Hand-over after the visit to a network installation firm

They fit out indoor 19-inch cabinets and want a 1U cable management panel with rings, to go under each 24-port patch panel. Today the cords hang from their plugs and cover the ports below. They would take 50,000 a year.

**Rack (EIA-310, IEC 60297).** Panel width 482.6 mm, one unit of 44.45 mm, fixing holes 465.1 x 31.75 mm apart, M6 or 10-32 screws. Between the rails there is 450 mm clear.

**Room.** The door closes 90 mm in front of the rails. Cable trunks run behind them, so stay within 15 mm of the rails' front face.

**Cords**
- Up to 6 mm thick, 45 g a metre. All 24 may run through any one ring, with half a metre of each hanging on it.
- They are added and removed while plugged in at both ends.
- They should not drop out by themselves.
- Some go to the back of the cabinet. Their plugs, up to 16 mm across, must get there within the same unit, and no edge may cut a cord.

**Handling.** Fitters pull a panel out by whatever sticks out: allow 50 N straight forward. Bundles get tugged along the row: allow 30 N sideways at the front end of a ring. Neither may break anything. A broken ring must not cost the customer a new panel.

**Mass.** At most 350 g, so that a carton of 40 stays under their 15 kg lifting limit.

**Surroundings.** Dry rooms. Light grey, to match the cabinets.

**Cost.** Works cost below 4 euros, packed.

**Our side.** We are a sheet-metal and plastics works. The deburring tumbler is too short for a rack panel. Assembly is done by temporary staff, so whatever can go in the wrong way round will. The tool budget does not stretch to several versions of one piece.

# The design

## What the cords and the fitters ask for

Twenty-four cords at 45 g a metre, half a metre each, weigh 0.54 kg, or 5.3 N. I design each ring for 10 N. Their section is 24 x 28.3 = 679 mm², and loose cords fill about 60% of a space, so a ring needs a window of at least 1,130 mm².

The handling loads are harder. A pull of 50 N forward bends the panel between its rack screws. A tug of 30 N sideways at the front of a ring acts on a long lever and twists the ring off its seat.

## Open rings on a flat face

A covered duct would hold the cords best, but its cover has to come off at every change. In 1.5 mm steel, a floor 75 mm deep and 442 mm long would weigh 390 g, over the whole allowance. Closed rings are light, but every plug would have to be threaded through them. So the rings are open loops, and a cord enters by its side.

Five rings stand at a pitch of 106 mm. This makes four bays, one for every six ports. Three rings over the same length would double the span, and a cord's sag at equal tension would be four times as great. Six would cut the sag by about a third, but each panel would need another ring and two more screws, which the 4 euros do not favour. The end rings leave 16 mm from their flank to the middle of the rack slots, so a screwdriver gets past.

Each bay has a round-ended opening of 70 x 26 mm for the cords that go to the back. A 16 mm plug passes easily.

## A channel, because of the openings

A one-piece plastic panel would save assembly, but glass-filled nylon is about 35 times less stiff than steel. The steel channel gives about 1 mm under 50 N at mid-span; the same section in nylon would give about 35 mm.

The panel is 1.5 mm DC01 steel. Beside the middle ring, where an opening reaches full height, 50 N gives a bending moment of 25 N x 201.5 mm = 5,040 Nmm. Only two strips of 8.8 mm remain there. Flat, they would see about 760 MPa and fold. With a flange along the top and bottom edges, 10 mm deep from the front face, the stress is about 70 MPa. Sheet of 2 mm would bring the product to about 380 g, over the limit.

The flanges are 442 mm long. That leaves 4 mm a side between the rails, more than the 3 mm by which an M6 screw can shift in the 12 x 7 mm ear slots.

## The split and the two arms

The upper arm runs forward and curves down into a nose. The lower arm is shorter and curls up into a tip behind it. Between them is a split of 8 mm, so a 6 mm cord passes without bending anything. The nose reaches 3.5 mm lower than the top of the tip, so a cord pulled straight forward over the tip meets the nose.

The window is 26 mm high at the foot and runs 62.5 mm forward to the nose, about 1,450 mm² in all. The ring is 37 mm high and reaches 74.5 mm from the panel.

The arms taper from 5.5 mm deep at the foot to 4 mm. A solid arm 9 mm wide would cool slowly and sink, so a groove in each side leaves an I: two skins across the full width and a web of 3 mm, thinning to 2 mm. The skins thicken from 1.3 mm at the nose to 1.8 mm at the foot, where a side pull bends the arms most.

The material is PA6-GF30, moulded in light grey. Ten newtons at the tip of the lower arm give 10 x 46 / 39 = 12 MPa at its root. Fifty newtons forward at the end of the nose give about 40 MPa where the nose curve begins. Thirty newtons sideways give 30 x 62 / 48 = 39 MPa at the upper root from bending alone. Twist adds to that, and I estimate 75 MPa at the corner of the foot, against a strength of about 110 MPa.

## Holding a foot 9 mm wide

A side pull at the nose levers the foot over its own edge: 30 x 74.5 / 4.5 is about 500 N, nearly all on one screw. A snap-in foot would save ten screws, but it would have to hold that force, and its grip would depend on the thickness of sheet and paint together. Screws clamp whatever the thickness is, and they let one ring be changed alone.

Two thread-forming screws, 3 x 8 mm, come from behind, 21 mm apart, one beside each arm's root. Through 1.5 mm of sheet they reach 6.5 mm into pilot holes 7 mm deep. Along the foot the side groove becomes a shallow flute, which leaves 2 mm of wall beside the pilot holes. At full depth it would leave 0.3 mm.

A 2 mm peg sits 2 mm above the middle of the foot and enters a third hole. Upside down, it lands on solid sheet and the foot does not seat. That takes care of the temporary staff.

## Press, paint and mould

At 50,000 a year a progressive die pays for itself, and it puts all holes in place without handling. The coil is as wide as the panel is long. A relief slot at each flange end, 2 mm wide and 3 mm deep, reaches past the 2.3 mm outer bend radius, so the ears stay flat. The front face runs upward, so the burr falls inside the channel. As the tumbler cannot take the panel, the die also coins the burred edges round: to 0.5 mm on the rear of the openings, where cords bend, and to about 0.3 mm on flanges and ears, which the model leaves out. Phosphate and about 0.08 mm of powder coat follow. The 3.5 mm fixing holes still pass a 3 mm screw after coating.

All five rings are alike, so one mould serves. It parts in the plane of the loop, with 1 degree of draft both ways. One slide forms the flat seat, pilot holes, cores and peg. The cores keep the middle of the foot from being a thick lump.

The screws are bought, zinc-plated, with pan washer heads. Rack screws and cage nuts belong to the rack. Five hook-and-loop straps, 200 x 12 mm, are bought too and packed loose with each panel, so they are not drawn. Round 24 cords, pressed to the 26 mm of the window, a strap needs about 130 mm.

## Putting it together

1. Stamp, phosphate and coat the panel.
2. Set each ring on the front, peg in its hole.
3. Drive two screws into each ring from behind.
4. Pack the panel with its five straps.
5. On site, start all four rack screws, centre the panel in its unit, tighten, lay in the cords and strap them at the rings.

## Check against the brief

- **Rack fit: met.** Width is 482.6 mm before paint and height about 43.8 mm over it, in a unit of 44.45 mm. The slots allow about 0.4 mm up or down with M6 screws and 1 mm with 10-32, so the fitter must centre the panel.
- **Between the rails: met**, 442 mm against 450 mm.
- **Room: met.** The nose stands 76 mm in front of the rails, and the door 90 mm; the flanges reach 8.5 mm behind their front face, of the 15 mm allowed.
- **24 cords in a ring: met**, 1,450 mm² against 1,130 mm², and 12 MPa in the lower arm under 10 N, about a ninth of its strength, which leaves room for creep.
- **Cords changed while plugged in: met in the rings**, through the 8 mm split; **missed for cords to the back**, which must be threaded through a closed opening, plug first. A gap to the panel's edge would cut a flange, and the neighbouring units would close it again, so I ask the buyer: may these cords be unplugged at one end? If not, a way in has to be worked out that also gets past the neighbouring units.
- **Cords stay in: met, with a strap on a full ring.** About a dozen lie below the top of the tip. A fuller bundle is guided but not locked in until it is strapped. Even a dozen cords fill 12 x 28.3 / 0.6 = 566 mm², so bound together they are about 27 mm thick, against 8 mm in the split. The fitter has to close the strap again after each change.
- **Plugs to the back: met**, 26 mm against 16 mm.
- **No edge cuts a cord: to be tested.** The openings have no grommet, and only the coat covers their rear edges. Powder thins over a burr, which can cut fingers too, so the die coins the burred edges round, on openings, flanges and ears.
- **50 N forward: met**, about 40 MPa in the ring against 110 MPa, and 75 MPa in the panel, at the flange edges behind the middle ring, against a yield point of at least 140 MPa.
- **30 N sideways: to be tested.** I expect a ring to break at about 45 N, and the sheet to yield slightly beside the upper screw at 30 N. If that leaves the ring crooked, its foot has to become wider.
- **Ring replaceable: met**, with a screwdriver from behind. The panel has to come off the rack first, as the cable trunks leave no room behind it, and any cords through its openings must be unplugged for that.
- **Mass: met**, about 300 g, and at most 310 g with the five straps, which weigh under 2 g each, against 350 g.
- **Dry rooms, light grey: met**, with coated steel, zinc-plated screws and nylon moulded in grey.
- **Assembly by temporary staff: met**, as a ring seats only one way up on the panel. A fitter can still mount the finished panel upside down, since its slots are symmetrical, so it needs a mark for the top, which isn't in the model yet.
- **No several versions of one piece: met**, with one ring for all five places.
- **Cost: not costed.** The progressive die, the single ring mould and the lack of grommets and latches serve it; the coining and the five straps add to it. The sum, packed, has to be worked out against the 4 euros.

Two weak spots remain. Nothing stops someone forcing the arms too far open; the 4.5 mm root radii only ease the stress. And the painted ears give no dependable earth, so a site that bonds its panels needs paint-piercing washers.

The model that follows has no way in for a cord to the back that is plugged in at both ends. Release waits for the buyer's answer on this, for the cord and sideways tests, for the costing, and for the mark for the top.

design.py (build123d, millimetres) builds the pieces and their assembly, and ends with product, the parts list, where each made piece names the folder of its shop programs. Its other words: bodies: what moves as one, the first standing still; order: each copy with the way it comes from, and how far; show: about six seconds of the product at work; stands: false if it is held, hung or bolted down; mounted: what a wall, door or bench holds; limbs: a latch, tab or flap that bends as part of its piece; carries: the load of its use; yearly: how many are made in a year; spec: the ratings, loads, sizes and flows of such a product; tools: tool points with their payload.

FILE: design.py
"""19-inch 1U cable management panel: a steel channel with five split rings, screwed on from behind."""
from build123d import *


# Panel
WIDTH, HEIGHT = 482.6, 43.65  # EIA-310, 1U
RACK_HOLES = (465.1, 31.75)  # EIA-310, the outer holes of one unit
SLOT = (12, 7)  # for M6 or 10-32 rack screws
SHEET, BEND_R = 1.5, 0.8
FLANGE_LENGTH, FLANGE_DEPTH, FLANGE_R = 442, 10, 1
RELIEF_WIDTH, RELIEF_DEPTH = 2, 3  # deep enough to reach past the bend
EAR_R = 2
OPENING = (70, 26)
COIN_R = 0.5  # on the openings' rear edges, where the burr would be
RINGS, PITCH = 5, 106
RING_DROP = 2  # the rings sit this far under the panel's middle

# Ring
RING_WIDTH, RING_HEIGHT, REACH = 9, 37, 74.5
FOOT = 8  # from the panel to the window
ROOT, BAND = 5.5, 4  # depth of the arms, which taper from the foot
NOSE_R, NOSE_DROP = 18, 23
TIP_R, TIP_RISE = 14, 17.5
SPLIT = 8  # between nose and tip
HEEL_R, ROOT_R, END_R, EDGE_R = 2, 4.5, 1.8, 0.3
SEAT_CUT = 0.5  # taken off the drafted back of the foot, so that it stands flat
NOSE_SKIN, FOOT_SKIN = 1.3, 1.8  # beside the grooves; thickest where a side pull bends the arms most
NOSE_WEB, FOOT_WEB = 2, 3  # between the two grooves
POCKET_SPAN, POCKET_R, FLOOR_R = 26, 2, 0.4  # the grooves end in a pocket at each heel
FLUTE_Y, FLUTE_R, FLUTE_DEPTH = 3.8, 2.5, 1.3  # from pocket to pocket
DRAFT = 1
FLEX = 3  # degrees that the lower arm gives to a thick cable

# Ring fixing: two thread-forming screws for plastics, WN 1411 K30x8, and a peg
SCREW_D, SCREW_LENGTH, SCREW_PITCH = 3, 8, 1.34
HEAD_D, HEAD_HEIGHT, COLLAR, RECESS = 6, 2.1, 0.7, (2.9, 0.7, 1.4)
SCREW_SPAN = 21  # one screw beside each arm's root
PILOT_D, PILOT_DEPTH, LEAD_IN_D, LEAD_IN_ANGLE = 2.4, 7, 3.2, 40
CORE, CORE_R, RIB = (14, 3.4), 1, 2.2
PEG_D, PEG_Z = 2, 2  # off centre, so that a ring fits only with its split down
FIXING_HOLE = 3.5  # for screws and peg, with room for the powder coat

EAR_X = FLANGE_LENGTH / 2 + RELIEF_WIDTH
RING_X = [(i - (RINGS - 1) / 2) * PITCH for i in range(RINGS)]
OPENING_X = [x + PITCH / 2 for x in RING_X[:-1]]
RING_Z = HEIGHT / 2 - RING_DROP
SCREW_Z = (-SCREW_SPAN / 2, SCREW_SPAN / 2)
FIXINGS = [(x, z - RING_DROP) for x in RING_X for z in (*SCREW_Z, PEG_Z)]


def make_panel():
    """Origin in the middle of the front face; the flanges point to +y."""
    with BuildPart() as panel:
        # Channel; its bottom flange is like the top one
        with BuildSketch(Plane.YZ) as section:
            Rectangle(FLANGE_DEPTH, HEIGHT, align=(Align.MIN, Align.CENTER))
            fillet(section.vertices().group_by(Axis.X)[0], BEND_R + SHEET)
            with Locations((SHEET + FLANGE_DEPTH, 0)):
                RectangleRounded(2 * FLANGE_DEPTH, HEIGHT - 2 * SHEET, BEND_R, mode=Mode.SUBTRACT)
        extrude(amount=FLANGE_LENGTH / 2, both=True)
        fillet(panel.edges().filter_by(Axis.Z).group_by(Axis.Y)[-1], FLANGE_R)
        # Ears, with a bend relief at each end of the flanges
        waist = HEIGHT - 2 * RELIEF_DEPTH + RELIEF_WIDTH
        with BuildSketch(Plane.XZ):
            with Locations((EAR_X, 0)):
                RectangleRounded(WIDTH / 2 - EAR_X, HEIGHT, EAR_R, align=(Align.MIN, Align.CENTER))
            with Locations((EAR_X - RELIEF_WIDTH / 2, 0)):
                Rectangle(RELIEF_WIDTH, waist)
                with GridLocations(0, waist, 1, 2):
                    Circle(RELIEF_WIDTH / 2, mode=Mode.SUBTRACT)
            mirror(about=Plane.YZ)
        extrude(amount=-SHEET)
        # Rack slots and cable openings
        with BuildSketch(Plane.XZ):
            with GridLocations(*RACK_HOLES, 2, 2):
                SlotOverall(*SLOT)
            with Locations([(x, 0) for x in OPENING_X]):
                SlotOverall(*OPENING)
            # Holes for two screws and a peg under each ring's foot
            with Locations(FIXINGS):
                Circle(FIXING_HOLE / 2)
        extrude(amount=-SHEET, mode=Mode.SUBTRACT)
        # Coined edges: the openings' round ends have the largest radius, and the fillet runs on along the straights
        ends = panel.edges().filter_by(GeomType.CIRCLE).group_by(SortBy.RADIUS)[-1]
        fillet(ends.group_by(Axis.Y)[-1], COIN_R)
    return panel.part


def loop(skin=0, foot_skin=0):
    """The ring's side outline; with the skins at nose and foot, that of the groove in its side."""
    top, band, taper = RING_HEIGHT / 2, BAND - 2 * skin, ROOT - BAND
    heel, root, inside = SEAT_CUT - foot_skin, foot_skin - FOOT, top - ROOT
    nose, nose_end = skin - REACH, top - NOSE_DROP + skin
    tip, tip_end = nose + BAND + SPLIT, TIP_RISE - top - skin
    corners = {  # (y, z): radius
        (heel, top - foot_skin): HEEL_R - skin,
        (nose, top - skin): NOSE_R - skin,
        (nose, nose_end): END_R - skin,
        (nose + band, nose_end): END_R - skin,
        (nose + band, top - BAND + skin): NOSE_R - BAND + skin,
        (root, inside + foot_skin): ROOT_R - foot_skin,
        (root, -inside - foot_skin): ROOT_R - foot_skin,
        (tip + band, -inside - skin): TIP_R - BAND + skin,
        (tip + band, tip_end): END_R - skin,
        (tip, tip_end): END_R - skin,
        (tip, taper - top + skin): TIP_R - skin,
        (heel, foot_skin - top): HEEL_R - skin,
    }
    with BuildSketch() as outline:
        with BuildLine():
            FilletPolyline(*corners, radius=list(corners.values()), close=True)
        make_face()
    return outline.sketch


def make_ring():
    """Origin in the middle of the foot's seat; the mould parts at x = 0, and a slide forms the seat."""
    side = Plane.YZ.offset(-RING_WIDTH / 2)
    floor = Plane((-FOOT_WEB / 2, 0, 0), z_dir=(REACH, (FOOT_WEB - NOSE_WEB) / 2, 0))
    with BuildPart() as ring:
        # Loop, drafted both ways from the parting
        with BuildSketch(Plane.YZ):
            add(loop())
        extrude(amount=RING_WIDTH / 2)
        draft(ring.faces().filter_by(Plane.YZ, reverse=True), Plane.YZ, DRAFT)
        fillet(ring.edges().group_by(Axis.X)[-1], EDGE_R)
        mirror(about=Plane.YZ)
        split(bisect_by=Plane.ZX, keep=Keep.BOTTOM)
        # A groove in each side of each arm leaves two skins and a web, which thin toward the nose
        with BuildSketch(side, mode=Mode.PRIVATE) as grooves:
            add(loop(NOSE_SKIN, FOOT_SKIN))
            Rectangle(2 * FOOT, POCKET_SPAN, mode=Mode.SUBTRACT)
            fillet(grooves.vertices().sort_by_distance((0, 0))[:4], POCKET_R)
        for outline in grooves.sketch.faces():
            with BuildPart(mode=Mode.SUBTRACT) as groove:
                extrude(outline, amount=RING_WIDTH / 2, dir=side.z_dir)
                draft(groove.faces().filter_by(side, reverse=True), side, DRAFT)
                split(bisect_by=floor, keep=Keep.BOTTOM)
                fillet(groove.faces().filter_by(floor).edges(), FLOOR_R)
                mirror(about=Plane.YZ)
        # Along the foot it runs on as a shallow flute, which leaves a wall round the screws
        with BuildSketch(), Locations((0, -FLUTE_Y)), GridLocations(RING_WIDTH + 2 * (FLUTE_R - FLUTE_DEPTH), 0, 2, 1):
            Circle(FLUTE_R)
        extrude(amount=POCKET_SPAN / 2 + POCKET_R, both=True, mode=Mode.SUBTRACT)
        # Pilot holes with a lead-in
        with Locations(Plane.ZX), GridLocations(SCREW_SPAN, 0, 2, 1):
            CounterSinkHole(PILOT_D / 2, LEAD_IN_D / 2, PILOT_DEPTH, LEAD_IN_ANGLE)
        # Between them the foot is cored out, but for a rib that carries the peg
        with BuildSketch(Plane.ZX) as core:
            Rectangle(*CORE)
            with Locations((PEG_Z, 0)):
                Rectangle(RIB, RING_WIDTH, mode=Mode.SUBTRACT)
            fillet(core.vertices(), CORE_R)
        extrude(amount=FOOT_SKIN - FOOT, taper=DRAFT, mode=Mode.SUBTRACT)
        fillet(ring.faces(Select.LAST).filter_by(Plane.ZX).group_by(Axis.Y)[0].edges(), FLOOR_R)
        with BuildSketch(Plane.ZX), Locations((PEG_Z, 0)):
            Circle(PEG_D / 2)
        extrude(amount=SHEET, taper=DRAFT)
        fillet(ring.edges().group_by(Axis.Y)[-1], EDGE_R)
    return ring.part


def make_screw():
    """Pan washer head with a cross recess, blunt end; origin under the head."""
    span, width, depth = RECESS
    with BuildPart() as screw:
        Cylinder(HEAD_D / 2, HEAD_HEIGHT, align=(Align.CENTER, Align.CENTER, Align.MIN))
        fillet(screw.edges().group_by(Axis.Z)[-1], HEAD_HEIGHT - COLLAR)
        Cylinder(SCREW_D / 2, SCREW_LENGTH, align=(Align.CENTER, Align.CENTER, Align.MAX))
        chamfer(screw.edges().group_by(Axis.Z)[0], (SCREW_D - PILOT_D) / 2)
        with BuildSketch(Plane.XY.offset(HEAD_HEIGHT)):
            Rectangle(span, width)
            Rectangle(width, span)
        extrude(amount=-depth, mode=Mode.SUBTRACT)
    return screw.part


if __name__ == "__main__":
    panel, ring, screw = make_panel(), make_ring(), make_screw()
    assembly = Compound(children=[
        Location((0, 0, HEIGHT / 2)) * panel,  # Panel-1
        *[Location((x, 0, RING_Z)) * ring for x in RING_X],  # Ring
        *[Location((x, SHEET, RING_Z + z), (-90, 0, 0)) * screw for x in RING_X for z in SCREW_Z],  # Screw
    ])

COPIES = [f"Ring-{i + 1}" for i in range(RINGS)]
SCREWS = [f"Screw-{i + 1}" for i in range(RINGS * len(SCREW_Z))]
ARM_Y, ARM_Z = -FOOT - ROOT_R, (RING_HEIGHT - ROOT) / 2  # where the arms leave the foot

product = {
    "name": "19-inch 1U cable management panel with five rings",
    "yearly": 50000,
    "pieces": {
        "Panel": {"folder": "panel", "material": "steel DC01", "finish": "#cbcdcb paint"},
        "Ring": {"folder": "ring", "material": "PA6-GF30", "finish": "#d4d6d4 plastic"},
        "Screw": {"bought": "thread-forming screw for plastics 3 x 8, pan washer head, WN 1411", "material": "steel", "finish": "zinc steel",
                  "threads": [{"male": True, "d": SCREW_D, "pitch": -SCREW_PITCH, "from": [0, 0, 0], "to": [0, 0, -SCREW_LENGTH]}]},
    },
    "bodies": {"panel": ["Panel-1", *COPIES, *SCREWS]},
    # Cords up to 8 thick pass the split freely; one of up to 8.7 lifts the lower arm's tip, which springs back.
    # The upper arm gives as well, and both bend along their length
    "limbs": [
        {"name": f"{copy} arm", "of": copy, "at": [x, ARM_Y, RING_Z - ARM_Z], "axis": [-1, 0, 0], "range": [0, FLEX],
         "box": [[-RING_WIDTH, BAND + SPLIT / 2 - REACH, -RING_HEIGHT], [RING_WIDTH, ARM_Y, 0]]}
        for copy, x in zip(COPIES, RING_X)],
    "order": [{"put": ["Panel-1"]},
              {"put": COPIES, "from": [0, -1, 0], "travel": 15},
              {"put": SCREWS, "from": [0, 1, 0], "travel": 20}],
    "show": [{"move": {f"{copy} arm": angle}, "seconds": 0.6} for copy in COPIES for angle in (FLEX, 0)],
    "carries": [{"on": COPIES, "newtons": 10 * RINGS}],  # 24 cords in each ring, with margin
    "stands": False,
    "mounted": ["Panel-1"],
    "spec": {
        "size": [WIDTH, REACH + FLANGE_DEPTH, HEIGHT],
        "grams": 300,
        "mates": [["Panel-1", "rack 19 1U"]],
        "swap": {"pull": [0, -1, 0], "grip": "Ring-3", "tools": True},  # its four screws belong to the rack
        "loads": [{"on": "Ring-3", "newtons": 50, "way": [0, -1, 0], "at": [0, BAND - REACH, RING_Z]},
                  # A bundle tugged along the panel, at the nose of an end ring
                  {"on": "Ring-5", "newtons": 30, "way": [1, 0, 0], "at": [RING_X[-1], BAND - REACH, RING_Z]}],
    },
}
